Subject: Sixty tote robots a year for our stores

Hello,

We move totes between stores and work cells by hand trolley. We want a self-driving robot with a powered roller conveyor on top to do it, and we expect to take 60 a year.

Each trip carries one tote, 600 x 400 mm and up to 45 kg. Our roller stations stand on both sides of the aisles. Their rollers' tops are 715 mm above the floor, give or take 5 mm, and totes pass over short side first. A tote should be off the robot within 3 seconds.

The aisles are tight. The robot may be no wider than 700 mm and must turn on the spot inside a 1,000 mm circle. It should travel at 1.3 m/s or more. The floor is dry indoor concrete with joints and small lips, and humps and hollows of up to 10 mm within the robot's length. Our service lift limits the empty robot to 100 kg.

It works a nine-hour shift on one charge. A technician must be able to change the battery where the robot stands, without lifting it.

People walk in the same aisles, so it must see them on all sides and stop in time, travelling either way. We will ask for conformity with ISO 3691-4.

We assume your usual workshop and suppliers: machining, sheet metal, welding, tube work, plastics moulding and forming, castings, extrusions, printed parts, coating, circuit boards and the trade catalogues.

Regards,
Internal logistics

The designer's answer:

## What the tote, the floor and the people ask for

I take 95 kg for the empty robot, 93 kg of pieces and about 2 kg of leads, so 140 kg moves with a tote. Three load cases size most of it:

- **Stopping.** At 1.8 m/s², 140 kg needs 252 N at the floor.
- **Uneven floor.** The drive wheels must keep their grip over 10 mm humps and hollows.
- **Floor lips.** I allow a 2 kN blow on a caster.

The tote leaves sideways, so the rollers lie along the direction of travel.

## Choosing the layout

| Question | Chosen | Alternative | Why it loses |
|---|---|---|---|
| Where to drive | Two wheels at mid-length, four casters | Drive axle at the tail casters | The far tip is then 703 mm from the turning centre: a 1.4 m circle |
| Keeping grip | Rockers | Sprung drive wheels, fixed casters | Springs set for 545 N at full load push as hard when empty, leaving 387 N of 932 N on four casters |
| Reaching 715 mm | Low base, four tube legs | Closed steel cabinet | About 0.7 m² of 1.5 mm sheet weighs 8 kg; the four leg tubes weigh 1.5 kg |
| Turning the rollers | One motor roller, seven belts | Eight motor rollers | One gives 80 N; the tote needs about 22 N to roll, taken as 5% of its weight |

The base is pointed at both ends. It is 632 mm wide over its flank screws and 851 mm long. The nose stop button reaches furthest from the centre, at 450 mm, so the turning circle is 900 mm.

## Six wheels on a floor that is not flat

Each rocker carries a drive wheel 120 mm ahead of its pin and a rear caster 158 mm behind it. The front casters are fixed to the chassis. With the weight centred, the pins carry 278/398 of it and the drive wheels 158/278 of that: 40%, or 545 N. Tail first, the casters' 30 mm trail makes it 308/428 x 128/248 = 37%, or 510 N.

The rockers swing 3.8° each way. This lets a drive wheel move about 13 mm against the line of the casters before a rubber buffer stops it.

The pins lie behind the centre of gravity, so a forward stop leans on the fixed front casters. Tail first, the body leans on the pins. With the centre of gravity an estimated 0.4 m above the pins, it tips at 9.81 x 0.12/0.4 = 2.9 m/s². The stopping ramp therefore stays at 1.8 m/s².

The rocker is 10 mm plate of S355MC, with a neck 47 mm deep where the rear caster twists it. A 2 kN lip blow acts 82 mm beside the neck. Whether it twists the neck or bends it sideways, it gives about 6 x 2,000 x 82/(47 x 10²) = 209 MPa, so the neck keeps 355/209 = 1.7 against yield. In 8 mm S235 it would see about 330 MPa and yield at 235 MPa. Fully rocked, the thicker plate still passes 2 mm below the rear bulkhead's arch. An 8 mm gusset backs each front caster.

## Drive wheels that spare the gearhead

A 1.8 m/s² stop needs 252 N x 0.075 m / 2 = 9.5 N m per wheel, for 0.8 s. The gear motor gives 8.5 N m rated and 18 N m peak. At 192 rpm a 150 mm wheel runs 1.5 m/s.

On the gearhead's own 14 mm shaft, the wheel would put its 273 N and every floor lip into the gearhead's bearings. So the wheel sits on a 20 mm axle in two 6004 bearings, and the gearhead supplies torque only. The outer bearing sees 273 x 34/18 = 516 N.

Each motor's spring-applied brake holds 0.6 x 15 = 9 N m at the wheel. Together the brakes hold 240 N.

## Rollers, guides and nips

Eight 50 mm rollers at 70 mm pitch have their tops at 716 mm. The motor roller turns them at 0.3 m/s, either way, to serve both sides of an aisle. The guides stand 410 mm apart for the 400 mm tote, and their lower edges keep the rollers in open slots. A bar under each outer roller narrows the nip to 3.6 mm.

The tote and about 20 kg of conveyor put 160 N on each leg. At the 67 mm crank that is 10.7 N m, or 14 MPa in 25 x 2 mm tube. A tote leaving over the outer roller puts about 314 N on each near leg: 27 MPa, against a 235 MPa yield.

## Seeing people through a closed body

A safety laser scanner stands at each tip, looking out 148 mm above the floor through a 40 mm gap between skirt and upper shell. Windows in the bulkheads and side frames let both see along the flanks. Shields keep a finger in those windows off the tyres.

A PL d safety controller watches scanners, wheel encoders and three stop buttons. It powers the conveyor only while the wheels stand still.

## Energy for the shift

A 25.6 V, 45 Ah battery holds 1,152 Wh. Nine hours at an average of 100 W take 900 Wh. Worn to 80% it still holds 922 Wh, where 40 Ah would be 81 Wh short. At about 300 Wh per litre its cells take 3.8 of the case's 6.3 litres, which leaves room for walls and protection. The battery lies in a well 35 mm above the floor and slides out at the tail.

## Pieces, materials and processes at 60 a year

No piece earns a moulding or pressing tool at this volume. Sheet parts are cut and bent from files, and large shells need only a forming mould.

| Pieces | Material | Process and what it asks |
|---|---|---|
| Chassis tray, bulkheads, side frames, end trays, shields, door, service panel, stop backing, battery stop | S235, 3 mm | Laser, bent where needed, mostly welded; bend radius equals thickness |
| Foot pads, caster pads, gussets, head plates | S235, 8 mm | Laser; threads where screws enter |
| Rockers | S355MC, 10 mm | Laser, one bend with a relief, pivot tube welded in |
| Pivot tubes and bosses | S235 | Turned; bosses reamed in line after welding |
| Pivot pins, axles | C45 | Turned and ground |
| Bearing housings | 6061-T6 | Turned; register and seat in one chucking |
| Bearing spacers | 11SMnPb30 | Turned |
| Legs, foot plates | S235 | Tube bent twice in one plane; plates lasered and welded on |
| Conveyor frames, cross members, wheel guards, button brackets | S235, 2.5 mm | Laser, bent, powder coated |
| Straps, packers, pocket brackets, pin keepers | S235 | Laser, pocket brackets bent; zinc plated |
| Guides, under tray | 5052-H32 | Laser; tray bent |
| End guards | 6061-T6 | Flat bar, sawn and tapped |
| Upper shell, skirts, conveyor covers | ABS, 3 mm | Vacuum formed with 3° draft, routed |
| Cover rails | ABS | Sawn strip |
| Lamp lenses; boards | PC; FR4 | Milled; assembled |

Screws through the base shells stand on steel sleeves, so they do not squeeze the ABS. Gear motors, wheels, casters, rollers, bearings, scanners, battery and controls are bought.

## Leads

Power climbs the left rear leg and signals the right. Their 15 mm plugs pass the 21 mm tube bore. Motor and encoder leads hang in loops that give with the rockers.

## Assembly and service

1. Weld the chassis, ream the pivot bosses and coat it.
2. Fit front casters, then the complete drive units with pins, keepers and wheels.
3. Mount and wire the electronics; fit front scanner, front skirt and upper shell.
4. Feed the leads up the rear legs and bolt the feet down.
5. Build the conveyor on a bench, bolt it on and plug it in from below.
6. Fit the covers, under tray, battery, door and rear skirt.

To change the battery, four screws free the rear skirt, whose lamps unplug. Three plugs and four screws free the door with its scanner. Two pilot pins put the scanner back in place.

## Check against the brief

| Target | Verdict |
|---|---|
| 45 kg tote, 600 x 400 mm | Met by calculation on level rollers: 80 N of push for 22 N of rolling, 27 MPa in the legs; loaded transfers to be tested |
| Rollers at 715 ± 5 mm | Not shown: from 716 mm a tote climbs 4 mm to the highest station, and 6 mm from the lowest; the push this takes must be worked out from the totes' edges before release |
| Tote off within 3 s | About 2 s by calculation (570 mm at 0.3 m/s, plus starting); to be tested |
| Width 700 mm | Met: 632 mm, or 639 mm with the casters swivelled outward |
| Turning circle 1,000 mm | Met: 900 mm |
| Speed 1.3 m/s | The drives give 1.5 m/s; what the stop fields allow in tight aisles is to be tested |
| 10 mm humps and hollows | Met at the rockers, with about 13 mm; missed with a hump under one front caster, which lifts the other and leaves one drive wheel about 156 N of its 273 N: a full stop then needs a friction of 126/156 = 0.81. The front casters need a tilting beam, or the stop a gentler ramp and longer fields; grip there is to be tested |
| Empty mass 100 kg | 95 kg estimated; to be weighed |
| Nine hours | 22% of the new battery is spare if the average stays at 100 W; to be tested |
| Battery change without lifting | Met: 128 x 128 mm battery, 134 x 131 mm opening at the tail |
| Seeing people and stopping, ISO 3691-4 | Missed until the stop fields are set, then to be tested; braking alone takes 0.63 m from 1.5 m/s, or 0.66 m if a fault leaves only the motors' brakes |

Weak spots, accepted except where I say what must change:

- The stop needs a floor friction of 252/545 = 0.46, and more once weight shifts forward, or 252/510 = 0.49 tail first. Dusty floors must be tried. The scanners' stop fields must cover the longest loaded stop measured there or with a hump under a front caster, from first detection to standstill, plus the scanners' measuring error; this may cost speed in tight aisles.
- Tail-first travel has the smaller tipping margin. A 2 kN lip blow taken that way gives an estimated 175 MPa in the gusset, against a 235 MPa yield, and 209 MPa in the rocker's neck, against 355 MPa. Both are to be tested.
- With no power at all, a 240 N push moves the robot against its brakes.
- A battery that has lost 22% of its capacity no longer lasts the shift. If the measured average exceeds 922/9 = 102 W, it falls short before it is down to 80%. It must then hold more when new, and its well may have to grow.
- The charger is plugged in by hand.
- Changing a belt means removing the rear cover and guide.

## Stop fields before release

The model below has no stop fields, because the loaded stops that size them are still to be measured. This holds up release: no robot runs among people before the fields are settled.

design.py (build123d, millimetres) builds the pieces and their assembly, and ends with product, the parts list, where each made piece names the folder of its shop programs. Its other words: bodies: what moves as one, the first standing still; joins: how the copies of a body hold; joints: a tree, each at 0 in the pose drawn; stops: copies that meet at the end of a range; couples: gears, screws, belts and cables; rolls: how it runs on the floor; cables: drawn only; order: each copy with the way it comes from, and how far; show: about six seconds of the product at work; along: threaded on before the wire is fixed; carries: the load of its use; yearly: how many are made in a year; spec: the ratings, loads, sizes and flows of such a product; drives: what moves each axis; tools: tool points with their payload; tolerances: datums, sizes and fits that matter, by piece. Part 1 of 4:

FILE: design.py
"""Tote-carrying mobile robot: a differential-drive base on two rockers, four cranked legs and a powered roller conveyor."""
import functools
import math

from build123d import *


SIDES = (-1, 1)  # left and right
ENDS = (Rot(0, 0, 0), Rot(0, 0, 180))  # nose and tail
UP = (Align.CENTER, Align.CENTER, Align.MIN)
CLEAR = {3: 3.4, 4: 4.5, 5: 5.5, 6: 6.6, 8: 9}  # clearance holes, ISO 273
CLINCH = {4: (5.4, 7.9, 2), 5: (6.4, 8.7, 2), 6: (8.7, 11, 4)}  # self-clinching nuts: hole, body, height
PITCH = {3: 0.5, 4: 0.7, 5: 0.8, 6: 1, 8: 1.25, 12: 1.75, 16: 1.5, 22: 1.5}

# Shells of the base
WALL, DRAFT = 3, 3
DECK_Z, LID_Z, LEDGE_Z, SKIRT_Z = 250, 168, 128, 38
NOSE_Y, CORNER, FLANK = 427, (288, 317), (306, 225)  # corners of the deck's outline
NOSE_R, CORNER_R, FLANK_R = 130, 40, 150
LID_EDGE, SKIRT_EDGE, SKIRT_OUT, SKIRT_SEAM = 8, 8, 3, 0.5
ARCH_X, ARCH_Y, ARCH_Z = 185, 210, 93  # cut-outs over the casters
POCKET_W, POCKET_Z = 72, (46, 95)
LAMP_RUN, LAMP_Z, LAMP_W, LAMP_H, LAMP_R = 142, 70, 54, 22, 5
STOP_RUN, STOP_Z, SWITCH_RUN, SWITCH_Z, PANEL_HOLE = 218, 211, 212, 210, 22.5
ANTENNA_Y, ANTENNA_HOLE = 381, 17
SLOT_AT, SLOT_W, SLOT_H, SLOT_R = (131, -241), 42, 12, 3.5
LID_SCREWS = [(0, s * 216) for s in SIDES] + [(a * 231, b * 121) for a in SIDES for b in SIDES]
PAD_SCREWS = [(a * 270, b * y) for a in SIDES for b in SIDES for y in (129, 239)]
LID_HOLE, SKIRT_HOLE = 8, 10.5  # round the sleeves, they let the shells grow with heat
# Flanged steel sleeves take the screws' force off the shells: bore, outside, length, flange and its thickness
DECK_SLEEVE, SKIRT_SLEEVE, LEDGE_SLEEVE = (4.2, 6, 3.2, 11, 0.8), (5.2, 9, WALL, 15, 1), (5.2, 9, 4, 15, 1)
TAIL_NOTCH, TAIL_NOTCH_TOP = 92, 188  # in the upper shell's rim: the rear scanner passes with the battery door
SCANNER_NOTCH, LEDGE_GAP, ROUTED_R = (88, 367), 2, 10
GUARD_NOTCH, GUARD_NOTCH_AT = (30, 220, 12), [(s * 284, -90) for s in SIDES]  # clears the wheel guards and their screws
LEDGE_X, LEDGE_Y = 120, 300  # slots in a skirt's ledge slide under two sleeves, whose screws stay in
LEDGE_SCREWS = [(s * LEDGE_X, -LEDGE_Y) for s in SIDES]
FLANK_SCREW_Y, FLANK_SCREW_Z = (50, 165), 72
SERVICE_RUN, SERVICE_Z, SERVICE_W, SERVICE_TOP = 185, 207, 170, 237  # notch in the tail for the service panel
ISOLATOR_AT, ISOLATOR_HOLE, ISOLATOR_PITCH, ISOLATOR_FLANGE = (53, 0), 38, 40, 4  # on that panel
BREAKERS_AT, BREAKER_HOLE, CONTROLS_AT = [(5, 14), (5, -14)], 12.5, [(-30, 0), (-65, 0)]  # logic and conveyor; reset button and brake key

# Chassis
SHEET, PLATE, PLATE_R, LIGHT = 3, 8, 10, 2.5
BOX_X, BOX_Y = 287, 247  # inside of the side frames and bulkheads
FLOOR_Z, SHELF_Z, WELL_X = 35, 165, 67
PAD_Z = DECK_Z - WALL
FRAME_TOP, FRAME_LOW = PAD_Z - PLATE, 44
PAD_X, PAD_Y = (186, 292), (108, 252)
WING_X, NOSE_FLOOR, NOSE_WELL, NOSE_LENGTH = 150, 98, 48, 105
SCAN_Z, SCAN_H, SCAN_X, SCAN_Y = NOSE_FLOOR + 50, 20, (78, 267), (64, 230)  # the scan plane, and the windows through which the scanners see along the flanks
GROMMET_HOLE, CABLE_HOLE, POCKET_HOLE, POCKET_HOLE_Z = 25, 20, 18, 70
LEAD_X, LEAD_Z, UPPER_HOLE_Z = 16, (66, NOSE_FLOOR + 18), 212  # holes for the leads of lamps and pocket, of the scanner, and of the upper shell
FRONT_HOLES = [(s * 85, UPPER_HOLE_Z) for s in SIDES] + [(s * LEAD_X, z) for s in SIDES for z in LEAD_Z]
REAR_HOLES = [(x, UPPER_HOLE_Z) for x in (-166, -106, 85)]
SHELF_HOLES = [(s * 128, -96) for s in SIDES] + [(-96, 190), (128, 80)]  # to the motors, and to the tail
# All that the door carries plugs in beside it, and the lamps' leads pass there too; as seen at the nose
SCANNER_SOCKETS_AT, CHARGE_LINE_AT, LAMP_HOLES = [(112, 92), (142, 92)], (-127, 92), [(s * 117, 67) for s in SIDES]
PLUG, CHARGE_PLUG = (15, 45, 12, 16), (26, 55, 22, 22)  # diameter, length, thread on the socket's nose, thread on its neck
SOCKET_FLANGE, SOCKET_NOSE, SOCKET_NECK, SOCKET_PLAY = 3, 9, 14, 0.5
BATTERY, BATTERY_PLUG, PLUG_X, STOP_H = (128, 390, 128), (34, 24, 40), 42, 30
DOOR_X, DOOR_SCREWS, DOOR_BUFFERS = 92, [(s * 82, z) for s in SIDES for z in (55, 108)], [(s * 45, 55) for s in SIDES]
DOOR_TOP, DOOR_PIN, DOOR_PINS = LID_Z - 2, 7.1, [(s * 82, 82) for s in SIDES]  # two clinched standoffs serve as pilot pins: they put the rear scanner back where it was
LEAD_NOTCH = (60, 20)  # in the tail tray, for the scanner's leads
DOOR_BUFFER, SQUEEZE = (25, 40, 6), 2  # rubber buffers press the battery against its stop: diameter, height, thread
BATTERY_END = BOX_Y + SHEET - DOOR_BUFFER[1] + SQUEEZE
STRAP_Y, STRAP_W, STRAP_SCREW_X, BUMPER_H = (-85, 85), 30, 92, 81
STRAP_SCREWS = [(s * STRAP_SCREW_X, y) for y in STRAP_Y for s in SIDES]
GUARD_Y, GUARD_TOP, GUARD_SCREWS, WHEEL_ARCH = 185, 161, [(s * y, z) for s in SIDES for y, z in ((92, 128), (172, 118))], 160
KEEPER_NOTCH = (106, 160, 102)  # in the wheel guard: from y, to y, down to z
SHIELD_W, SHIELD_Y, SHIELD_KNEE, SHIELD_LOW = 67, 89, 110, 50  # before and behind each drive wheel; above the knee they lean over it at 45 degrees
GUSSET_NOSE, GUSSET_TOP = LEDGE_Z - WALL - 2, SCAN_Z - SCAN_H / 2 - 3  # a caster's gusset passes under the skirt's ledge and under the scan plane
PANEL_NUT, BACKING_GAP, BACKING_W, BACKING_DROP = 5, 1.5, 70, 35
DIN_X, DIN_LENGTH, DIN_SCREW_Y, DIN_MODULE, END_BRACKET = 210, 214, 85, (90, 44, 62), (50, 30, 36)  # length, shoulder, top
SCANNER_Y, SCANNER_SCREWS = 322, [(a * 22, -322 + b * 14) for a in SIDES for b in SIDES]
DOCK_Y, DOCK_Z, DOCK_WEB, DOCK_SCREWS = 386, 50, 355, [(s * 24, -408) for s in SIDES]
# Units on the shelves: middle, and screws from there
DRIVER_AT, DRIVER_HOLES = [(s * 144, -176) for s in SIDES], [(0, s * 54) for s in SIDES]
COMPUTER_AT, COMPUTER_HOLES = (-196, 16), [(a * 55, b * 71) for a in SIDES for b in SIDES]
ROUTER_AT, ROUTER_HOLES = (-149, 160), [(0, s * 49) for s in SIDES]
FUSE_AT, CHARGE_FUSE_AT, FUSE_HOLES = (130, 230), (120, 198), [(s * 36, 0) for s in SIDES]  # their nuts stand clear of the rocker's rear buffer
CONTACTOR_AT, CHARGE_CONTACTOR_AT, CONTACTOR_HOLES = (152, 146), (100, 146), [(0, s * 30) for s in SIDES]
SOUNDER_AT, SOUNDER_HOLES = (-244, -84), [(s * 27, 0) for s in SIDES]
CONTROLLER, CONTROLLER_PLUG, CONTROLLER_PLUG_X = (200, 140, 48), (64, 30, 32), 46  # the safety controller lies flat on the battery straps
SHELF_SCREWS = [(x + u, y + v) for (x, y), holes in [*((at, DRIVER_HOLES) for at in DRIVER_AT), (COMPUTER_AT, COMPUTER_HOLES), (ROUTER_AT, ROUTER_HOLES), (FUSE_AT, FUSE_HOLES),
                                                     (CHARGE_FUSE_AT, FUSE_HOLES), (CONTACTOR_AT, CONTACTOR_HOLES), (CHARGE_CONTACTOR_AT, CONTACTOR_HOLES),
                                                     (SOUNDER_AT, SOUNDER_HOLES)] for u, v in holes]
DIN_SCREWS = [(DIN_X, s * DIN_SCREW_Y) for s in SIDES]
DUCT_AT, DUCT, DUCT_HOLES = (120, 0), (30, 112, 42), [(0, s * 40) for s in SIDES]
DUCT_SCREWS = [(DUCT_AT[0] + u, DUCT_AT[1] + v) for u, v in DUCT_HOLES]
DIN_WIDTHS = {"End bracket": 8, "Converter": 52, "Leg terminals": 44, "Signal fuse": 8, "Conveyor relay": 18, "Precharge relay": 18, "Terminal block": 44}
DIN_ROW = ["End bracket", "Converter", "End bracket", "Leg terminals", "Signal fuse", "Conveyor relay", "Precharge relay", "Terminal block", "End bracket"]  # the inner bracket leaves the converter air

# Casters
CASTER_X, CASTER_Y, CASTER_H, CASTER_D, CASTER_W, TRAIL = 252, 278, 95, 75, 24, 30
CASTER_PLATE, CASTER_PLATE_T, CASTER_PITCH = 64, 2.5, 48

# Drive units; lengths along the axle start at the gearhead's flange
WHEEL_D, WHEEL_W, TRACK, RATIO = 150, 40, 510, 15
AXLE_Z, ARM_X = WHEEL_D / 2, 165
PIVOT_Y, PIVOT_Z, PIN_D, ROCK = 120, 118, 15.95, 3.8
BOSS_D, BOSS_BORE, BOSS_LENGTH, BOSS_SPIGOT, BOSS_PLAY = 30, 16, 15, 22, 0.2  # welded to well and side frame, then reamed in line
TUBE_D, TUBE_BORE, TUBE_LENGTH, BUSH_D, BUSH_LENGTH, BUSH_FLANGE = 30, 20, 150, 22, 20, 3
TUBE_START = (BOX_X - WELL_X - SHEET - TUBE_LENGTH) / 2
COLLAR, END_PLAY = (16, 28, 12), 0.1  # DIN 705; the collars are set to a feeler gauge, 3 clear of the bosses
PIN_OUT, PIN_SHORT, PIN_SLOT = 7, 2, (3.3, 2.5)  # beyond the side frame; short of the well, so that 13 to 17 bear in a chassis that is 2 off; the keeper's slot, wide and deep
PIN_LENGTH = BOX_X + SHEET + PIN_OUT - WELL_X - PIN_SHORT
KEEPER, KEEPER_PLAY, KEEPER_SCREWS = (36, 28), 0.2, [(28, s * 6.5) for s in SIDES]  # its far edge and height, and its screws, from the pin's axis
BUFFER, BUFFER_SEATS = (15, 20, 4), [(5, 134), (190, 137)]  # diameter, height, thread; y and z on the rocker
ROCKER_LOW, ROCKER_RELIEF = 28, (34, 10, 9)  # the neck that the rear caster twists: its lower edge; the bend relief over it, wide, deep and round
ROCKER_T = 10  # a 2 kN blow from a floor lip gives 209 MPa in the neck
ROCKER_ARCH = 116  # in the rear bulkhead: it stops an overloaded rocker 4 below the skirt's ledge
FLANGE_PCD, SPIGOT_D, MOTOR_SHAFT = 70, 50, 14  # 60 mm servo flange
HOUSING_PILOT, HOUSING_FLANGE, HOUSING_D, HOUSING_LENGTH, HOUSING_LIP, HOUSING_ROOM = 56, 84, 54, 83, 34, 43
BEARING_6004 = (20, 27, 42, 12)  # bore, inner ring, outside, width
BEARING_Z, SPACER = 50, 6
SEAT_END = BEARING_Z + 2 * BEARING_6004[3] + SPACER
SOCKET_D, SOCKET_Z, SHOULDER_D, HUB_Z = 28, (6, 27, 44), 25, (SEAT_END + SPACER, 114)  # the axle's socket for the gearhead's shaft: mouth, floor, end
AXLE_D = (MOTOR_SHAFT + 0.03, BEARING_6004[0] + 0.01, BEARING_6004[0] - 0.02)  # F7 in the socket, k6 in two 6004, in the wheel
AXLE_RELIEF, CHIP_GROOVE, SOCKET_DRILL, HOUSING_GROOVE = (19, 1.3), (19.4, 4.15), 13, (44.5, 1.85)  # for the grinding wheel, for the broach; DIN 472
MOTOR_KEY, GEARHEAD_KEY, HUB_KEY = (5, 14, 20, 3), (5, 20, 16.5, 3), (6, 20, 99, 3.5)  # DIN 6885: width, length, middle, depth in the shaft
MOTOR_Z, MOTOR_Y = -62, 55  # the motor's axis and flange on the angle gearhead

# Legs
FOOT_X, FOOT_Y, FOOT, FOOT_T, FOOT_PITCH, PACKER = 242, 184, 92, 5, 68, 86
FOOT_WINDOW = FOOT + 3  # the upper shell slides up the legs for service
LEG_D, LEG_WALL, LEG_R, LEG_RISE, CRANK, CRANK_ANGLE = 25, 2, 50, 122, 67, 28
HEAD_X, HEAD_PITCH, HEAD_SCREW_Y = FOOT_X - CRANK, 70, 163

# Conveyor
COVER_W, COVER_H, COVER_R, COVER_Z, COVER_D, COVER_DRAFT = 558, 238, 44, 691, 66, 3
ROOF, BEVEL, BEVEL_W, BEVEL_R, GROOVE_R, GROOVE_DEPTH, GROOVE_Z = 4.5, 30, 27, 10, 6, 2, 686
BUTTON_Z, BUTTON_HOLE, BUTTON_Y = 745, 54, 255
GUIDE_Y, GUIDE_T, GUIDE_LOW, GUIDE_GAP = 205, 3, 699.5, 1.5  # the guides' lower edges keep the rollers in their slots
GUIDE_W, GUIDE_H, GUIDE_R = (v - k * (WALL + GUIDE_GAP) for v, k in ((COVER_W, 2), (COVER_H, 2), (COVER_R, 1)))
CHEEK_Y, CHEEK_LOW, CHEEK_TOP, CHEEK_FLANGE = GUIDE_Y + GUIDE_T, COVER_Z - GUIDE_H / 2, 722, 150
LEG_LENGTH = CHEEK_LOW - PLATE - DECK_Z - FOOT_T
COVER_SCREW_X, COVER_RAIL, COVER_RAIL_SCREW = (-228, -76, 76, 228), (470, 20, 12), 14
GUIDE_SCREWS = [(x, 712) for x in (-140, 0, 140)]
BRACKET_SCREWS, CLIP_SCREWS = ([(s * x, 767) for s in SIDES] for x in (28, 140))
SENSORS, SENSOR_Z, SENSOR_WINDOW, SENSOR_SCREW = [(-241, 1), (33, 1), (241, -1)], 739, (12, 20), (14, 8.5)  # x, and the side of the screws
ROLLERS, ROLLER_PITCH, ROLLER_Z, ROLLER_D, ROLLER_WALL, ROLLER_END = 8, 70, 691, 50, 1.5, 202
ROLLER_X = [(k - (ROLLERS - 1) / 2) * ROLLER_PITCH for k in range(ROLLERS)]
DRIVEN = 3  # the motor roller
IDLER_X = [x for k, x in enumerate(ROLLER_X) if k != DRIVEN]
SHAFT_D, SHAFT_HEX, SHAFT_FLATS, SHAFT_END, SLOT_PLAY = 16, 11, 10, 10, 0.3  # the rollers' shafts
END_GUARD, END_GUARD_X, END_GUARD_Z, END_GUARD_PITCH, END_GUARD_DEPTH = (8, 40), ROLLER_X[-1] + 21, ROLLER_Z - 43, 20, 12  # bars 3.6 from the outer rollers
END_GUARD_SCREWS = [(a * END_GUARD_X, END_GUARD_Z + b * END_GUARD_PITCH / 2) for a in SIDES for b in SIDES]
TRAY_X, TRAY_TOP = END_GUARD_X + 5.5, END_GUARD_Z - 8  # the tray's lips lap them outside
HEAD_D, HEAD_LENGTH, GROOVES, GROOVE_ROOT, GROOVE_W, BELT_D = 44, 34, (9, 22), 35, 6, 5
CROSS_X, CROSS_W, CROSS_H, CROSS_SCREW_Y, UNDER_SCREW_Y, UNDER_T = 107, 38, 25, (165, 192), 110, 1.5
TRAY_SCREWS = [(a * CROSS_X, b * UNDER_SCREW_Y) for a in SIDES for b in SIDES]
CHEEK_HOLE_Z = 625  # a grommet in each frame, over the right legs
POWER_SOCKET_AT, SIGNAL_SOCKET_AT = (-HEAD_X, CHEEK_HOLE_Z), (-86, 636)  # in the front and in the rear frame; they face the room under the rollers
CARD_AT, CARD_HOLES = (-75, 635), [(s * 56, 0) for s in SIDES]
BOARD_AT, BOARD, BOARD_HOLES, BOARD_T, STANDOFF = (0, 636), (100, 60), [(a * 45, b * 25) for a in SIDES for b in SIDES], 1.6, 10
SOCKETS = {"harness": (-42, 0), "right sensor": (-31, 23), "middle sensor": (-17, 23), "rear stop": (0, 23), "left sensor": (31, 23),
           "front stop": (-29, -23), "card": (-12, -23)}  # on the conveyor board
LENS, LENS_POCKET, LENS_SCREW = (80, 30, 9), (58, 23, 6), 34.5


def tan(angle):
    return math.tan(math.radians(angle))


def square(pitch):
    return [(a * pitch / 2, b * pitch / 2) for a in SIDES for b in SIDES]


INSIDE = WALL * (tan(DRAFT) - 1 / math.cos(math.radians(DRAFT)))  # a shell's inside against its outside
FLANGE_HOLES = square(FLANGE_PCD / math.sqrt(2))


def strip(points, t, r=None):
    """Section of sheet t thick whose middle runs through the points, bent to the inside radius r (t, if left out)."""
    r, points = r or t, [Vector(p) for p in points]
    ways = [(b - a).normalized() for a, b in zip(points, points[1:])]
    lefts = [Vector(-w.Y, w.X) for w in ways]
    mitres = [(a + b) * (t / 2 / (1 + a.dot(b))) for a, b in zip([lefts[0], *lefts], [*lefts, lefts[-1]])]
    with BuildSketch() as section:
        Polygon(*[p - m for p, m in zip(points, mitres)], *[p + m for p, m in zip(points, mitres)][::-1], align=None)
        for p, m, a, b in zip(points[1:], mitres[1:], ways, ways[1:]):
            inward = m if a.cross(b).Z > 0 else -m
            fillet(section.vertices().sort_by_distance(p - inward)[0], r + t)
            fillet(section.vertices().sort_by_distance(p + inward)[0], r)
    return section.sketch


def rounded(corners):
    """Outline through corners (x, y) or (x, y, radius)."""
    with BuildSketch() as outline:
        Polygon(*[c[:2] for c in corners], align=None)
        for x, y, r in (c for c in corners if len(c) == 3):
            fillet(outline.vertices().sort_by_distance((x, y, 0))[0], r)
    return outline.sketch


def both_sides(half):
    """The corners of a right half, followed by those of the left."""
    return half + [(-c[0], *c[1:]) for c in reversed(half) if c[0]]


def holes(places, d, plane=Plane.XY):
    """Circles of diameter d at the places on a plane."""
    with BuildSketch(plane) as circles:
        with Locations(*places):
            Circle(d / 2)
    return circles.sketch


def turned(profile):
    """A body of revolution about z from corners (diameter, z) or (diameter, z, radius)."""
    with BuildPart() as body:
        with BuildSketch(Plane.XZ):
            add(rounded([(c[0] / 2, *c[1:]) for c in profile]))
        revolve(axis=Axis.Z)
    return body.part


def ring(bore, outside, length, edge=0):
    with BuildPart() as body:
        Cylinder(outside / 2, length, align=UP)
        if edge:
            chamfer(body.edges().filter_by(GeomType.CIRCLE), edge)
        Hole(bore / 2)
    return body.part


def level(z):
    return Plane.XY.offset(z)


def across(y):
    """The plane of x and z at y; it faces the nose."""
    return Plane.XZ.offset(-y)


# ---------------------------------------------------------------- shells
def cheek(side, run, z, grow, top):
    """The outside of a shell on a slanted face of the nose, at run from the apex; its z points out."""
    angle = math.atan2(NOSE_Y - CORNER[1], CORNER[0])
    along, out = Vector(side * math.cos(angle), math.sin(angle)), Vector(side * math.sin(angle), -math.cos(angle))
    return Plane(Vector(0, -NOSE_Y, z) + along * run + out * (grow + (top - z) * tan(DRAFT)), along * side, out + Vector(0, 0, tan(DRAFT)))


def flank(side, y):
    """The outside of the skirt at one of its side screws."""
    return Plane((side * (FLANK[0] + SKIRT_OUT + (LEDGE_Z - FLANK_SCREW_Z) * tan(DRAFT)), y, FLANK_SCREW_Z), (0, side, 0), (side, 0, tan(DRAFT)))


LAMP_FACES = [cheek(s, LAMP_RUN, LAMP_Z, SKIRT_OUT, LEDGE_Z) for s in SIDES]
STOP_FACE, SWITCH_FACE = cheek(-1, STOP_RUN, STOP_Z, 0, DECK_Z), cheek(1, SWITCH_RUN, SWITCH_Z, 0, DECK_Z)
SERVICE_FACE = Plane(ENDS[1] * cheek(-1, SERVICE_RUN, SERVICE_Z, 0, DECK_Z).location)
SERVICE_NOTCH = Plane((SERVICE_FACE.origin.X, SERVICE_FACE.origin.Y, SERVICE_TOP), SERVICE_FACE.x_dir, (0, 0, 1))
# x, z, width, height and corner of the pocket and the lamp windows; all three are cut along y
NOSE_WINDOWS = [(0, sum(POCKET_Z) / 2, POCKET_W, POCKET_Z[1] - POCKET_Z[0], 4.5),
                *((face.offset(-WALL / 2).origin.X, LAMP_Z, LAMP_W - 1.5, LAMP_H + 1, 4.5) for face in LAMP_FACES)]
FLANK_FACES = [flank(s, -y) for s in SIDES for y in FLANK_SCREW_Y]
FEET = [(a * FOOT_X, b * FOOT_Y) for a in SIDES for b in SIDES]
SLOTS = [SLOT_AT, (-SLOT_AT[0], -SLOT_AT[1])]


@functools.cache
def hull(grow, low, top, edge):
    """The drafted body of a shell, whose top is the deck's outline grown by so much."""
    with BuildPart() as body:
        with BuildSketch(level(low)):
            add(rounded(both_sides([(0, -NOSE_Y, NOSE_R), (CORNER[0], -CORNER[1], CORNER_R), (FLANK[0], -FLANK[1], FLANK_R),
                                    (*FLANK, FLANK_R), (*CORNER, CORNER_R), (0, NOSE_Y, NOSE_R)])))
            offset(amount=grow + (top - low) * tan(DRAFT))
        extrude(amount=top - low, taper=DRAFT)
        fillet(body.faces().sort_by(Axis.Z)[-1].edges(), edge)
    return body.part


def make_upper_shell():
    with BuildPart() as shell:
        add(hull(0, LID_Z, DECK_Z, LID_EDGE))
        add(hull(INSIDE, LID_Z - 1, DECK_Z - WALL, LID_EDGE - WALL), mode=Mode.SUBTRACT)
        with BuildSketch(level(DECK_Z)):
            with Locations(*FEET):
                RectangleRounded(FOOT_WINDOW, FOOT_WINDOW, 4)
            with Locations(*SLOTS):
                RectangleRounded(SLOT_W, SLOT_H, SLOT_R)
            with Locations(*LID_SCREWS, *PAD_SCREWS):
                Circle(LID_HOLE / 2)
            with Locations((0, -ANTENNA_Y), (0, ANTENNA_Y)):
                Circle(ANTENNA_HOLE / 2)
        extrude(amount=-WALL, mode=Mode.SUBTRACT)
        with Locations(STOP_FACE, SWITCH_FACE):
            Hole(PANEL_HOLE / 2, 2 * WALL)
        with BuildSketch(SERVICE_NOTCH):  # open to the rim, so that the shell lifts past the controls
            Rectangle(SERVICE_W, 4 * WALL + 2)
        extrude(amount=LID_Z - SERVICE_TOP, mode=Mode.SUBTRACT)
        with BuildSketch(level(TAIL_NOTCH_TOP)):
            with Locations((0, NOSE_Y)):
                Rectangle(TAIL_NOTCH, 50)
        extrude(amount=LID_Z - TAIL_NOTCH_TOP, mode=Mode.SUBTRACT)
    return shell.part


def ledge_opening():
    """Corners of the opening in a skirt's ledge, round the chassis, the battery door and the scanner, with a slot for each ledge sleeve."""
    x, y, half = BOX_X + SHEET + LEDGE_GAP, BOX_Y + 2 * SHEET + LEDGE_GAP, SKIRT_HOLE / 2
    slot = [(LEDGE_X - half, -y, ROUTED_R), (LEDGE_X - half, -LEDGE_Y - 7, 4), (LEDGE_X + half, -LEDGE_Y - 7, 4), (LEDGE_X + half, -y, ROUTED_R)]
    return both_sides([(SCANNER_NOTCH[0] / 2, -SCANNER_NOTCH[1], ROUTED_R), (SCANNER_NOTCH[0] / 2, -y), *slot, (x, -y, 4), (x, 20)])


def make_skirt():
    with BuildPart() as skirt:
        add(hull(SKIRT_OUT, SKIRT_Z, LEDGE_Z, SKIRT_EDGE))
        add(hull(SKIRT_OUT + INSIDE, SKIRT_Z - 1, LEDGE_Z - WALL, SKIRT_EDGE - WALL), mode=Mode.SUBTRACT)
        split(bisect_by=across(-SKIRT_SEAM))
        with BuildSketch(level(LEDGE_Z)):
            add(rounded(ledge_opening()))
            with Locations(*GUARD_NOTCH_AT):
                RectangleRounded(*GUARD_NOTCH)
        extrude(amount=-WALL, mode=Mode.SUBTRACT)
        with BuildSketch(level(ARCH_Z)):
            with Locations(*[(s * (ARCH_X + 100), -ARCH_Y - 100) for s in SIDES]):
                Rectangle(200, 200)
        extrude(amount=-ARCH_Z, mode=Mode.SUBTRACT)
        with BuildSketch(across(-CORNER[1])):
            for x, z, *size in NOSE_WINDOWS:
                with Locations((x, z)):
                    RectangleRounded(*size)
        extrude(amount=NOSE_Y, mode=Mode.SUBTRACT)
        with Locations(*FLANK_FACES):
            Hole(SKIRT_HOLE / 2, 2 * WALL)
    return skirt.part


def make_lamp_lens():
    with BuildPart() as lens:
        with BuildSketch():
            RectangleRounded(*LENS[:2], 4)
        extrude(amount=-LENS[2])
        with BuildSketch():
            RectangleRounded(LAMP_W, LAMP_H, LAMP_R)
        extrude(amount=WALL)
        with BuildSketch(level(-LENS[2])):
            RectangleRounded(*LENS_POCKET[:2], 4.5)
        extrude(amount=LENS_POCKET[2], mode=Mode.SUBTRACT)
        with Locations((-LENS_SCREW, 0), (LENS_SCREW, 0)):
            Hole(3 / 2)
    return lens.part


def bare_board(size, screws):
    with BuildPart() as board:
        with BuildSketch():
            RectangleRounded(*size, 3)
            with Locations(*screws):
                Circle(3.2 / 2, mode=Mode.SUBTRACT)
        extrude(amount=BOARD_T)
    return board.part


def make_lamp_board():
    return bare_board(LENS[:2], [(s * LENS_SCREW, 0) for s in SIDES])


def make_conveyor_board():
    return bare_board(BOARD, BOARD_HOLES)


@functools.cache
def cover_body(inset, below=0):
    """A conveyor cover as a solid, open side on z = 0: drafted rim, bevel, two faces that meet in a ridge, and a level groove."""
    face = level(COVER_D).rotated((0, ROOF, 0))
    face.origin = (0, 0, COVER_D)
    depth = COVER_D + 30
    with BuildPart() as bevelled:
        with BuildSketch(face.offset(-depth)):
            grow = depth / tan(BEVEL) - BEVEL_W - inset / math.sin(math.radians(BEVEL))
            RectangleRounded(COVER_W + 2 * grow, COVER_H + 2 * grow, COVER_R + grow + 4)
        extrude(amount=depth - inset, taper=90 - BEVEL)
    with BuildPart() as body:
        with BuildSketch(level(-below)):
            grow = below * tan(COVER_DRAFT) - inset
            RectangleRounded(COVER_W + 2 * grow, COVER_H + 2 * grow, COVER_R + grow)
        extrude(amount=2 * COVER_D, taper=COVER_DRAFT)
        add(bevelled.part, mode=Mode.INTERSECT)
        front = body.faces().filter_by(lambda f: f.normal_at().Z > 0.95).sort_by(SortBy.AREA)[-1]
        rim = body.faces().filter_by(lambda f: abs(f.normal_at().Z) < 0.1)
        fillet([e for f in rim for e in f.edges() if e.bounding_box().min.Z > 5] + front.edges(), BEVEL_R - inset)
        with Locations(face * Pos(0, GROOVE_Z - COVER_Z, GROOVE_R - GROOVE_DEPTH)):
            Cylinder(GROOVE_R + inset, 2 * COVER_W, rotation=(0, 90, 0), mode=Mode.SUBTRACT)
        split(bisect_by=Plane.YZ)
        mirror(about=Plane.YZ)
    return body.part


def make_conveyor_cover():
    with BuildPart() as cover:
        add(cover_body(0))
        add(cover_body(WALL, 1), mode=Mode.SUBTRACT)
        with Locations((0, BUTTON_Z - COVER_Z)):
            Hole(BUTTON_HOLE / 2)
    return cover.part


def cover_rail_section():
    """Height and depth of the rail's corners; its back leans with the cover's rim."""
    _, high, deep = COVER_RAIL
    return [(COVER_RAIL_SCREW - high, 0), (COVER_RAIL_SCREW, 0), (COVER_RAIL_SCREW - deep * tan(COVER_DRAFT), deep), (COVER_RAIL_SCREW - high, deep)]


def make_cover_rail():
    with BuildPart() as rail:
        with BuildSketch(Plane.YZ):
            Polygon(*cover_rail_section(), align=None)
        extrude(amount=COVER_RAIL[0] / 2, both=True)
        with Locations(*[(x, 0) for x in COVER_SCREW_X]):
            Hole(5 / 2)
    return rail.part


# ---------------------------------------------------------------- chassis
def make_chassis_tray():
    """A well for the battery between two shelves."""
    wall, floor, shelf = WELL_X + SHEET / 2, FLOOR_Z - SHEET / 2, SHELF_Z - SHEET / 2
    with BuildPart() as tray:
        with BuildSketch(Plane.XZ):
            add(strip(both_sides([(wall, floor), (wall, shelf), (BOX_X, shelf)])[3:] + [(wall, floor), (wall, shelf), (BOX_X, shelf)], SHEET))
        extrude(amount=BOX_Y, both=True)
        with BuildSketch(Plane.YZ):
            with Locations((PIVOT_Y, PIVOT_Z)):
                Circle((BOSS_SPIGOT + BOSS_PLAY) / 2)
            with Locations((-90, 100)):
                RectangleRounded(160, 70, 15)
        extrude(amount=WELL_X + SHEET, both=True, mode=Mode.SUBTRACT)
        with BuildSketch(level(SHELF_Z)):
            with Locations(*SHELF_SCREWS, *DIN_SCREWS, *DUCT_SCREWS):
                Circle(CLINCH[4][0] / 2)
            with Locations(*STRAP_SCREWS):
                Circle(CLINCH[5][0] / 2)
            with Locations(*SHELF_HOLES):
                Circle(GROMMET_HOLE / 2)
            with Locations(*[(s * 253, -175) for s in SIDES]):
                RectangleRounded(44, 110, 15)  # air rises through these
            with Locations(*[(s * 235, y) for s in SIDES for y in (141, 222)]):
                SlotOverall(80, 30)
        extrude(amount=-SHEET, mode=Mode.SUBTRACT)
    return tray.part


def backing(face, wide, drop, rise, bulkhead_face):
    """A sheet just behind a slanted face of the upper shell, with a level foot that runs to the bulkhead."""
    out = Vector(face.z_dir.X, face.z_dir.Y)
    with BuildPart() as sheet:
        with BuildSketch(Plane(face.origin, out, out.cross(Vector(0, 0, 1)))):
            add(strip([(-200, -drop), (drop * tan(DRAFT), -drop), (-rise * tan(DRAFT), rise)], SHEET))
        extrude(amount=wide / 2, both=True)
        split(bisect_by=bulkhead_face)
    return sheet.part


def make_stop_backing():
    """A fork just behind the nut of the stop button on the nose: it takes a blow off the shell."""
    fork = STOP_FACE.offset(-WALL - PANEL_NUT - BACKING_GAP - SHEET / 2)
    with BuildPart() as bracket:
        add(backing(fork, BACKING_W, BACKING_DROP, 10, across(-BOX_Y - SHEET)))
        with BuildSketch(fork):
            with Locations((0, 15)):
                SlotCenterToCenter(30, 24, rotation=90)
        extrude(amount=SHEET, both=True, mode=Mode.SUBTRACT)
    return bracket.part


SERVICE_PANEL = SERVICE_FACE.offset(-WALL - BACKING_GAP)
ISOLATOR_SCREWS = [(ISOLATOR_AT[0] + u, ISOLATOR_AT[1] + v) for u, v in square(ISOLATOR_PITCH)]


def make_service_panel():
    """Carries isolator, breakers, reset button and brake key in the notch of the upper shell's tail."""
    with BuildPart() as panel:
        add(backing(SERVICE_PANEL.offset(-SHEET / 2), SERVICE_W + 10, BACKING_DROP, SERVICE_TOP + 4 - SERVICE_Z, Plane((0, BOX_Y + SHEET, 0), z_dir=(0, 1, 0))))
        fillet(panel.edges().filter_by(lambda e: abs((e % 0).dot(SERVICE_PANEL.z_dir)) > 0.999).group_by(Axis.Z)[-1], 3)
        with BuildSketch(SERVICE_PANEL):
            for places, d in (([ISOLATOR_AT], ISOLATOR_HOLE), (ISOLATOR_SCREWS, CLINCH[4][0]), (BREAKERS_AT, BREAKER_HOLE), (CONTROLS_AT, PANEL_HOLE)):
                with Locations(*places):
                    Circle(d / 2)
        extrude(amount=-SHEET, mode=Mode.SUBTRACT)
    return panel.part


def scan_windows(span):
    """Two windows in the scan plane, from span[0] to span[1] on each side of the middle."""
    with BuildSketch() as windows:
        with Locations(*[(s * sum(span) / 2, SCAN_Z) for s in SIDES]):
            RectangleRounded(span[1] - span[0], SCAN_H, 4)
    return windows.sketch


def bulkhead(arch_z, cable_holes, door):
    """Closes the chassis at y = 0 to -SHEET; its tab carries the deck."""
    low, arch_x, tab = FLOOR_Z - SHEET - 4, ARM_X - 7, 25
    with BuildPart() as plate:
        with BuildSketch(Plane.XZ):
            add(rounded(both_sides([(WELL_X + 20, low, 10), (arch_x, 70, 10), (arch_x, arch_z), (BOX_X, arch_z), (BOX_X, FRAME_TOP)])))
            add(scan_windows(SCAN_X), mode=Mode.SUBTRACT)
            with Locations(*cable_holes):
                Circle(GROMMET_HOLE / 2, mode=Mode.SUBTRACT)
            if door:
                with Locations((0, (FLOOR_Z + SHELF_Z) / 2)):
                    RectangleRounded(2 * WELL_X, SHELF_Z - FLOOR_Z + 1, SHEET, mode=Mode.SUBTRACT)  # the battery slides out through here
                for places, d in ((DOOR_SCREWS, CLINCH[6][0]), (DOOR_PINS, DOOR_PIN), (LAMP_HOLES, POCKET_HOLE),
                                  (SCANNER_SOCKETS_AT, PLUG[3] + SOCKET_PLAY), ([CHARGE_LINE_AT], CHARGE_PLUG[3] + SOCKET_PLAY)):
                    with Locations(*places):
                        Circle(d / 2, mode=Mode.SUBTRACT)
            else:
                with Locations(*[(s * CASTER_X, arch_z) for s in SIDES]):
                    Rectangle(PLATE + 0.4, 2 * (GUSSET_NOSE - arch_z) + 0.4, mode=Mode.SUBTRACT)  # the casters' gussets pass here
        extrude(amount=SHEET)
        with BuildSketch(Plane.YZ):
            add(strip([(-SHEET / 2, FRAME_TOP), (-SHEET / 2, PAD_Z - SHEET / 2), (42, PAD_Z - SHEET / 2)], SHEET))
        extrude(amount=tab, both=True)
        extrude(holes([(0, BOX_Y - LID_SCREWS[1][1])], CLINCH[4][0], level(PAD_Z)), -SHEET, mode=Mode.SUBTRACT)
    return plate.part


def make_front_bulkhead():
    return bulkhead(CASTER_H + PLATE, FRONT_HOLES, False)


def make_rear_bulkhead():
    return bulkhead(ROCKER_ARCH, REAR_HOLES, True)


def make_battery_door():
    """Shuts the well at the tail, and comes off with the tail tray; drawn as if at the nose."""
    sill, neck = SCAN_Z - SCAN_H / 2, WELL_X + 5
    with BuildPart() as door:
        with BuildSketch(across(-BOX_Y - SHEET)):
            add(rounded(both_sides([(DOOR_X, FLOOR_Z - 5, 10), (DOOR_X, sill, 5), (neck, sill, 4), (neck, DOOR_TOP, 4)])))
            for places, d in ((DOOR_SCREWS, 7), (DOOR_BUFFERS, CLINCH[6][0]), (DOOR_PINS[:1], DOOR_PIN + 0.3)):
                with Locations(*places):
                    Circle(d / 2, mode=Mode.SUBTRACT)
            with Locations(DOOR_PINS[1]):
                SlotOverall(DOOR_PIN + 2, DOOR_PIN + 0.3, mode=Mode.SUBTRACT)
        extrude(amount=SHEET)
    return door.part


def make_side_frame():
    end = BOX_Y + SHEET
    with BuildPart() as frame:
        with BuildSketch(Plane.YZ):
            add(rounded(both_sides([(ARCH_Y - 5, FRAME_LOW, 8), (ARCH_Y - 5, CASTER_H - 3, 8), (end, CASTER_H - 3), (end, FRAME_TOP)])))
            with Locations((PIVOT_Y, PIVOT_Z)):
                Circle((BOSS_SPIGOT + BOSS_PLAY) / 2, mode=Mode.SUBTRACT)
                with Locations(*KEEPER_SCREWS):
                    Circle(CLINCH[5][0] / 2, mode=Mode.SUBTRACT)
            with Locations(*[(y, 202) for y in (-150, -50, 50, 150)]):
                SlotOverall(70, 30, mode=Mode.SUBTRACT)  # vents behind the upper shell
            with Locations((0, AXLE_Z / 2)):
                SlotCenterToCenter(AXLE_Z, WHEEL_ARCH, rotation=90, mode=Mode.SUBTRACT)  # the wheel comes off through here
            add(scan_windows(SCAN_Y), mode=Mode.SUBTRACT)
            with Locations(*GUARD_SCREWS):
                Circle(CLINCH[5][0] / 2, mode=Mode.SUBTRACT)
        extrude(amount=SHEET / 2, both=True)
    return frame.part


def make_foot_pad():
    """Braces a corner of the chassis and takes the screws of a leg and of the upper shell."""
    screws = [(x - FOOT_X, y - FOOT_Y) for x, y in LID_SCREWS + PAD_SCREWS if x > 0 and y > 0]
    with BuildPart() as pad:
        with BuildSketch():
            with Locations((sum(PAD_X) / 2 - FOOT_X, sum(PAD_Y) / 2 - FOOT_Y)):
                RectangleRounded(PAD_X[1] - PAD_X[0], PAD_Y[1] - PAD_Y[0], 5)
            Circle(CABLE_HOLE / 2, mode=Mode.SUBTRACT)
            with Locations(*square(FOOT_PITCH)):
                Circle(6 / 2, mode=Mode.SUBTRACT)
            with Locations(*screws):
                Circle(4 / 2, mode=Mode.SUBTRACT)
        extrude(amount=PLATE / 2, both=True)
    return pad.part


def make_caster_pad():
    half = CASTER_PLATE / 2
    with BuildPart() as pad:
        with BuildSketch():
            add(rounded([(ARM_X - CASTER_X, -55, 5), (BOX_X - CASTER_X, -55), (BOX_X - CASTER_X, half + 2, 12), (-half - 5, half + 2, 12), (ARM_X - CASTER_X, -15, 5)]))
            with Locations(*square(CASTER_PITCH)):
                Circle(6 / 2, mode=Mode.SUBTRACT)
        extrude(amount=PLATE / 2, both=True)
    return pad.part


def shield_y(z, offset=0):
    """Where the leaning part of a wheel shield stands at that height, so far outside its middle."""
    return SHIELD_Y - (z - SHIELD_KNEE) + offset * math.sqrt(2)


def make_wheel_shield():
    """Keeps a finger that comes through a scan window from the tyre, and ties the side frame to the shelf; drawn behind a wheel."""
    top = SHELF_Z - SHEET - SHEET / 2 / math.sqrt(2)
    with BuildPart() as shield:
        with BuildSketch(Plane.YZ):
            add(strip([(shield_y(top), top), (SHIELD_Y, SHIELD_KNEE), (SHIELD_Y, SHIELD_LOW)], SHEET))
        extrude(amount=SHIELD_W / 2, both=True)
    return shield.part


def make_caster_gusset():
    """Stands on a front caster's pad, passes the bulkhead and ends on the wheel shield: a 2 kN blow from a floor lip gives 90 MPa, in reverse 175."""
    tip, foot, heel = -CASTER_Y - CASTER_PLATE / 2 + 2, CASTER_H + PLATE, SHIELD_KNEE + 5
    with BuildPart() as gusset:
        with BuildSketch(Plane.YZ):
            add(rounded([(tip, foot), (-ARCH_Y + 10, foot), (-shield_y(heel, SHEET / 2), heel), (-shield_y(GUSSET_TOP, SHEET / 2), GUSSET_TOP), (-BOX_Y, GUSSET_TOP),
                         (-BOX_Y, GUSSET_NOSE), (-CASTER_Y, GUSSET_NOSE, 20), (tip, foot + PLATE, 4)]))
        extrude(amount=PLATE / 2, both=True)
    return gusset.part


def end_tray(start):
    """Carries the scanner in its well and the skirt on its wings; it starts so far from the bulkhead."""
    half = [(NOSE_WELL + SHEET / 2, NOSE_FLOOR - SHEET / 2), (NOSE_WELL + SHEET / 2, LEDGE_Z - WALL - SHEET / 2), (WING_X, LEDGE_Z - WALL - SHEET / 2)]
    with BuildPart() as tray:
        with BuildSketch(across(-BOX_Y - SHEET - start)):
            add(strip(both_sides(half)[3:] + half, SHEET))
        extrude(amount=NOSE_LENGTH - start)
        with Locations(*SCANNER_SCREWS):
            Hole(CLEAR[5] / 2, DECK_Z)
        with Locations(*LEDGE_SCREWS):
            Hole(CLINCH[5][0] / 2, DECK_Z)
    return tray.part


def make_nose_tray():
    return end_tray(0)


def make_tail_tray():
    with BuildPart() as tray:
        add(end_tray(SHEET))
        with BuildSketch(level(NOSE_FLOOR)):
            with Locations((0, -BOX_Y - 2 * SHEET)):
                RectangleRounded(LEAD_NOTCH[0], 2 * LEAD_NOTCH[1], 6)
        extrude(amount=-SHEET, mode=Mode.SUBTRACT)
    return tray.part


def make_pocket_bracket():
    top, low, web = NOSE_FLOOR - 1.5 * SHEET, DOCK_Z - SHEET / 2, -DOCK_WEB
    with BuildPart() as bracket:
        with BuildSketch(Plane.YZ):
            add(strip([(-SCANNER_Y + 24, top), (web, top), (web, low), (-DOCK_Y - 34, low)], SHEET))
        extrude(amount=POCKET_W / 2 - 4, both=True)
        with Locations(*SCANNER_SCREWS):
            Hole(CLEAR[5] / 2, DECK_Z)
        with Locations(*DOCK_SCREWS):
            Hole(3 / 2, DECK_Z)
        extrude(holes([(0, POCKET_HOLE_Z)], POCKET_HOLE, across(web)), SHEET, both=True, mode=Mode.SUBTRACT)
    return bracket.part


def make_wheel_guard():
    """Shuts the arch of a side frame between the wheel shields, and carries the skirts on its lower flange."""
    inside, web = flank(1, 0).offset(-WALL - LIGHT / 2), BOX_X + SHEET + LIGHT / 2
    knee, low, (near, far, floor) = inside.from_local_coords((0, 20)), inside.from_local_coords((0, -14)), KEEPER_NOTCH
    with BuildPart() as guard:
        with BuildSketch(Plane.XZ):
            add(strip([(web, GUARD_TOP), (web, knee.Z), (knee.X, knee.Z), (low.X, low.Z)], LIGHT))
        extrude(amount=GUARD_Y, both=True)
        with BuildSketch(Plane.YZ.offset(web)):
            with Locations(*GUARD_SCREWS):
                Circle(CLEAR[5] / 2)
            with Locations(*[(s * (near + far) / 2, (floor + GUARD_TOP) / 2) for s in SIDES]):
                RectangleRounded(far - near, GUARD_TOP - floor, 4)  # clear of pivot pin and keeper; one for each side of the robot
            with Locations(*[(s * (SCAN_Y[0] + GUARD_Y), SCAN_Z + SCAN_H / 2) for s in SIDES]):
                RectangleRounded(2 * GUARD_Y, 2 * SCAN_H, 4)  # only its neck, between the scan windows, crosses the scan plane
        extrude(amount=LIGHT, both=True, mode=Mode.SUBTRACT)
        with Locations(*[flank(1, s * y) for s in SIDES for y in FLANK_SCREW_Y]):
            Hole(CLINCH[5][0] / 2, 10)
    return guard.part


def make_battery_stop():
    with BuildPart() as stop:
        with BuildSketch(Plane.XZ):
            add(rounded(both_sides([(WELL_X, 0, SHEET + 1), (WELL_X, STOP_H)])))
        extrude(amount=SHEET / 2, both=True)
    return stop.part


def make_battery_strap():
    """Ties the shelves across the well, 2 above the battery, and carries the safety controller and a bumper under the deck."""
    with BuildPart() as strap:
        with BuildSketch():
            RectangleRounded(2 * STRAP_SCREW_X + 20, STRAP_W, 5)
            Circle(CLINCH[6][0] / 2, mode=Mode.SUBTRACT)
            with Locations((-STRAP_SCREW_X, 0), (STRAP_SCREW_X, 0)):
                Circle(CLEAR[5] / 2, mode=Mode.SUBTRACT)
        extrude(amount=LIGHT)
    return strap.part


# ---------------------------------------------------------------- drive units
def make_right_rocker():
    """Carries the drive wheel ahead of its pivot and the rear caster on its flange. Its inner face is x = 0."""
    heel, tail, bend_z = CASTER_Y - CASTER_PLATE / 2, CASTER_Y + CASTER_PLATE / 2, CASTER_H - PLATE_R
    reach, hub, eye = CASTER_X + CASTER_PLATE / 2 - ARM_X, HOUSING_FLANGE / 2 + 2, PIVOT_Z + TUBE_D / 2 + 10
    ((_, front_z), (rear_y, rear_z)), (wide, deep, root) = BUFFER_SEATS, ROCKER_RELIEF
    with BuildPart() as rocker:
        with BuildSketch(Plane.YZ):
            add(rounded([(-hub, AXLE_Z - hub, 30), (-hub, front_z, 30), (PIVOT_Y - 35, front_z, 10), (PIVOT_Y - 18, eye, 10), (PIVOT_Y + 18, eye, 10),
                         (PIVOT_Y + 35, rear_z, 10), (rear_y + 16, rear_z, 8), (heel - wide, bend_z - deep, 20), (heel, bend_z - deep, root), (heel, bend_z), (tail, bend_z),
                         (tail, ROCKER_LOW, 6), (heel - 50, ROCKER_LOW, 30), (PIVOT_Y + 20, PIVOT_Z - 40, 60), (hub - 5, AXLE_Z - hub, 30)][::-1]))
            with Locations((PIVOT_Y, PIVOT_Z)):
                Circle(TUBE_D / 2 + 0.1, mode=Mode.SUBTRACT)
            with Locations((0, AXLE_Z)):
                Circle(HOUSING_PILOT / 2 + 0.15, mode=Mode.SUBTRACT)
                with Locations(*FLANGE_HOLES):
                    Circle(CLEAR[5] / 2, mode=Mode.SUBTRACT)
        extrude(amount=ROCKER_T)
        with BuildSketch(across(tail)):
            add(strip([(ROCKER_T / 2, bend_z - 1), (ROCKER_T / 2, CASTER_H + ROCKER_T / 2), (reach, CASTER_H + ROCKER_T / 2)], ROCKER_T, PLATE_R))
        extrude(amount=CASTER_PLATE)
        fillet(rocker.edges().filter_by(Axis.Z).group_by(Axis.X)[-1], 8)
        with Locations((CASTER_X - ARM_X, CASTER_Y, CASTER_H)):
            with Locations(*square(CASTER_PITCH)):
                Hole(6 / 2, 2 * PLATE)
        with Locations(*[(ROCKER_T / 2, y, z) for y, z in BUFFER_SEATS]):
            add(tapped(4, 10), mode=Mode.SUBTRACT)
    return rocker.part


def tapped(d, depth):
    """A blind tapped hole below z = 0, drilled three pitches deeper."""
    core, floor = {4: 3.3, 8: 6.8}[d], -depth - 3 * PITCH[d]
    return turned([(0, floor - core / 2 / tan(59)), (core, floor), (core, -depth), (d, -depth), (d, 0), (0, 0)])

def make_left_rocker():
    with BuildPart() as rocker:
        add(mirror(make_right_rocker(), about=Plane.YZ, mode=Mode.PRIVATE))
    return rocker.part


def make_pivot_tube():
    half = [(TUBE_BORE, BUSH_LENGTH), (BUSH_D, BUSH_LENGTH), (BUSH_D, 0.5), (BUSH_D + 1, 0), (TUBE_D, 0)]
    return turned(half + [(d, TUBE_LENGTH - z) for d, z in reversed(half)])


def make_pivot_boss():
    """Its shoulder, at z = 0, lies on the wall that its spigot passes."""
    return turned([(BOSS_BORE, 0.5 - SHEET), (BOSS_BORE + 1, -SHEET), (BOSS_SPIGOT - 1, -SHEET), (BOSS_SPIGOT, 0.5 - SHEET), (BOSS_SPIGOT, 0), (BOSS_D, 0), (BOSS_D, BOSS_LENGTH),
                   (BOSS_BORE + 2, BOSS_LENGTH), (BOSS_BORE, BOSS_LENGTH - 1)])


def make_pivot_pin():
    """Its outer end is z = 0; the keeper lies in its slot, and holds it along and about its axis."""
    wide, deep = PIN_SLOT
    with BuildPart() as pin:
        add(turned([(0, -PIN_LENGTH), (PIN_D - 2, -PIN_LENGTH), (PIN_D, 1 - PIN_LENGTH), (PIN_D, -0.5), (PIN_D - 1, 0), (0, 0)]))
        with Locations((0, PIN_D / 2, SHEET / 2 - PIN_OUT)):
            Box(PIN_D, 2 * deep, wide, mode=Mode.SUBTRACT)
    return pin.part


def make_pin_keeper():
    """Screwed to the side frame; its origin lies on the pin's axis."""
    edge, (far, high) = PIN_D / 2 - PIN_SLOT[1] + KEEPER_PLAY, KEEPER
    with BuildPart() as keeper:
        with BuildSketch(Plane.YZ):
            with Locations(((edge + far) / 2, 0)):
                RectangleRounded(far - edge, high, 3)
            with Locations(*KEEPER_SCREWS):
                Circle(CLEAR[5] / 2, mode=Mode.SUBTRACT)
        extrude(amount=SHEET / 2, both=True)
    return keeper.part


def make_bearing_housing():
    seat, (groove, width) = BEARING_6004[2], HOUSING_GROOVE  # H7 for two 6004
    with BuildPart() as housing:
        add(turned([(SPIGOT_D + 1, 0.5), (HOUSING_PILOT - 1, 0.5), (HOUSING_PILOT, 1), (HOUSING_PILOT, ROCKER_T), (HOUSING_FLANGE, ROCKER_T), (HOUSING_FLANGE, 2 * PLATE),
                    (HOUSING_D, 2 * PLATE, 2), (HOUSING_D, HOUSING_LENGTH - 1), (HOUSING_D - 2, HOUSING_LENGTH), (HOUSING_LIP, HOUSING_LENGTH), (HOUSING_LIP, SEAT_END),
                    (seat, SEAT_END), (seat, BEARING_Z), (groove, BEARING_Z), (groove, BEARING_Z - width), (seat, BEARING_Z - width), (seat, BEARING_Z - 5),
                    (HOUSING_ROOM, BEARING_Z - 6), (HOUSING_ROOM, 4.5), (SPIGOT_D, 4.5), (SPIGOT_D, 1)]))
        with Locations(*FLANGE_HOLES):
            Hole(CLEAR[5] / 2)
    return housing.part


def make_axle():
    """Takes the gearhead's keyed shaft in its socket; the wheel's screw draws hub, spacers and inner rings against its shoulder."""
    (bore, seat, hub), (mouth, floor, back), (relief, blade), (groove, room) = AXLE_D, SOCKET_Z, AXLE_RELIEF, CHIP_GROOVE
    (width, length, middle, depth), end = HUB_KEY, HUB_Z[1] - 1
    with BuildPart() as axle:
        add(turned([(0, floor + room + SOCKET_DRILL / 2 / tan(59)), (SOCKET_DRILL, floor + room), (groove, floor + room), (groove, floor), (bore, floor), (bore, mouth + 0.5),
                    (bore + 1, mouth), (SOCKET_D - 1, mouth), (SOCKET_D, mouth + 0.5), (SOCKET_D, back), (SHOULDER_D, back), (SHOULDER_D, BEARING_Z), (relief, BEARING_Z),
                    (relief, BEARING_Z + blade), (seat, BEARING_Z + blade), (seat, SEAT_END), (hub, SEAT_END + 0.5), (hub, end - 0.5), (hub - 1, end), (0, end)]))
        with Locations((0, 0, end)):
            add(tapped(8, 18), mode=Mode.SUBTRACT)
        add(keyway(MOTOR_SHAFT, GEARHEAD_KEY, floor), mode=Mode.SUBTRACT)
        with BuildSketch(Plane.YZ.offset(BEARING_6004[0] / 2 - depth)):
            with Locations((0, middle)):
                SlotOverall(length, width, rotation=90)
        extrude(amount=width, mode=Mode.SUBTRACT)
    return axle.part


INNER_SPACER, OUTER_SPACER = (20.2, 25), (36, 41.8)


def make_inner_spacer():
    return ring(*INNER_SPACER, SPACER)


def make_outer_spacer():
    return ring(*OUTER_SPACER, SPACER)


# ---------------------------------------------------------------- legs
def make_leg():
    with BuildPart() as leg:
        with BuildLine(Plane.XZ):
            FilletPolyline((0, 0), (0, LEG_RISE), (-CRANK, LEG_RISE + CRANK / tan(CRANK_ANGLE)), (-CRANK, LEG_LENGTH), radius=LEG_R)
        with BuildSketch():
            Circle(LEG_D / 2)
            Circle(LEG_D / 2 - LEG_WALL, mode=Mode.SUBTRACT)
        sweep()
    return leg.part


def foot_blank(size, corner, t):
    with BuildPart() as plate:
        with BuildSketch():
            RectangleRounded(size, size, corner)
            Circle(CABLE_HOLE / 2, mode=Mode.SUBTRACT)
            with Locations(*square(FOOT_PITCH)):
                Circle(7 / 2, mode=Mode.SUBTRACT)
        extrude(amount=t)
    return plate.part


def make_foot_plate():
    return foot_blank(FOOT, 2, FOOT_T)


def make_foot_packer():  # lifts the foot to the level of the deck, so that its screws clamp steel only
    return foot_blank(PACKER, 5, WALL)


def make_head_plate():
    with BuildPart() as plate:
        with BuildSketch():
            with Locations((0, 7)):
                RectangleRounded(HEAD_PITCH + 26, 54, 5)
            Circle(CABLE_HOLE / 2, mode=Mode.SUBTRACT)
            with Locations(*[(s * HEAD_PITCH / 2, FOOT_Y - HEAD_SCREW_Y) for s in SIDES]):
                Circle(8 / 2, mode=Mode.SUBTRACT)
        extrude(amount=PLATE)
    return plate.part


# ---------------------------------------------------------------- conveyor; the pieces of both ends are drawn as if at the nose
def rail_screw_z(way, depth):
    """Height of the screws of the upper (1) or lower (-1) cover rail, which lies so deep in the cover."""
    return COVER_Z + way * (COVER_H / 2 - WALL - depth * tan(COVER_DRAFT) - COVER_RAIL_SCREW - 0.1)


UPPER_RAIL_Z, LOWER_RAIL_Z = rail_screw_z(1, GUIDE_T), rail_screw_z(-1, GUIDE_T + LIGHT)


def roller_slot(flats):
    """Open at the top. A hexagon shaft lies in its V; the motor roller's threaded end, which has two flats, in a round bottom."""
    half, point, rise = ((SHAFT_FLATS if flats else SHAFT_HEX) + SLOT_PLAY) / 2, SHAFT_HEX / math.sqrt(3), CHEEK_TOP - ROLLER_Z
    with BuildSketch() as slot:
        if flats:
            Circle((12 + SLOT_PLAY) / 2)
            Rectangle(2 * half, rise, mode=Mode.INTERSECT)
        Polygon(*both_sides([*([(half, 0)] if flats else [(0, -point), (half, half * tan(30) - point)]), (half, rise - 2), (half + 2, rise)]), align=None)
    return slot.sketch
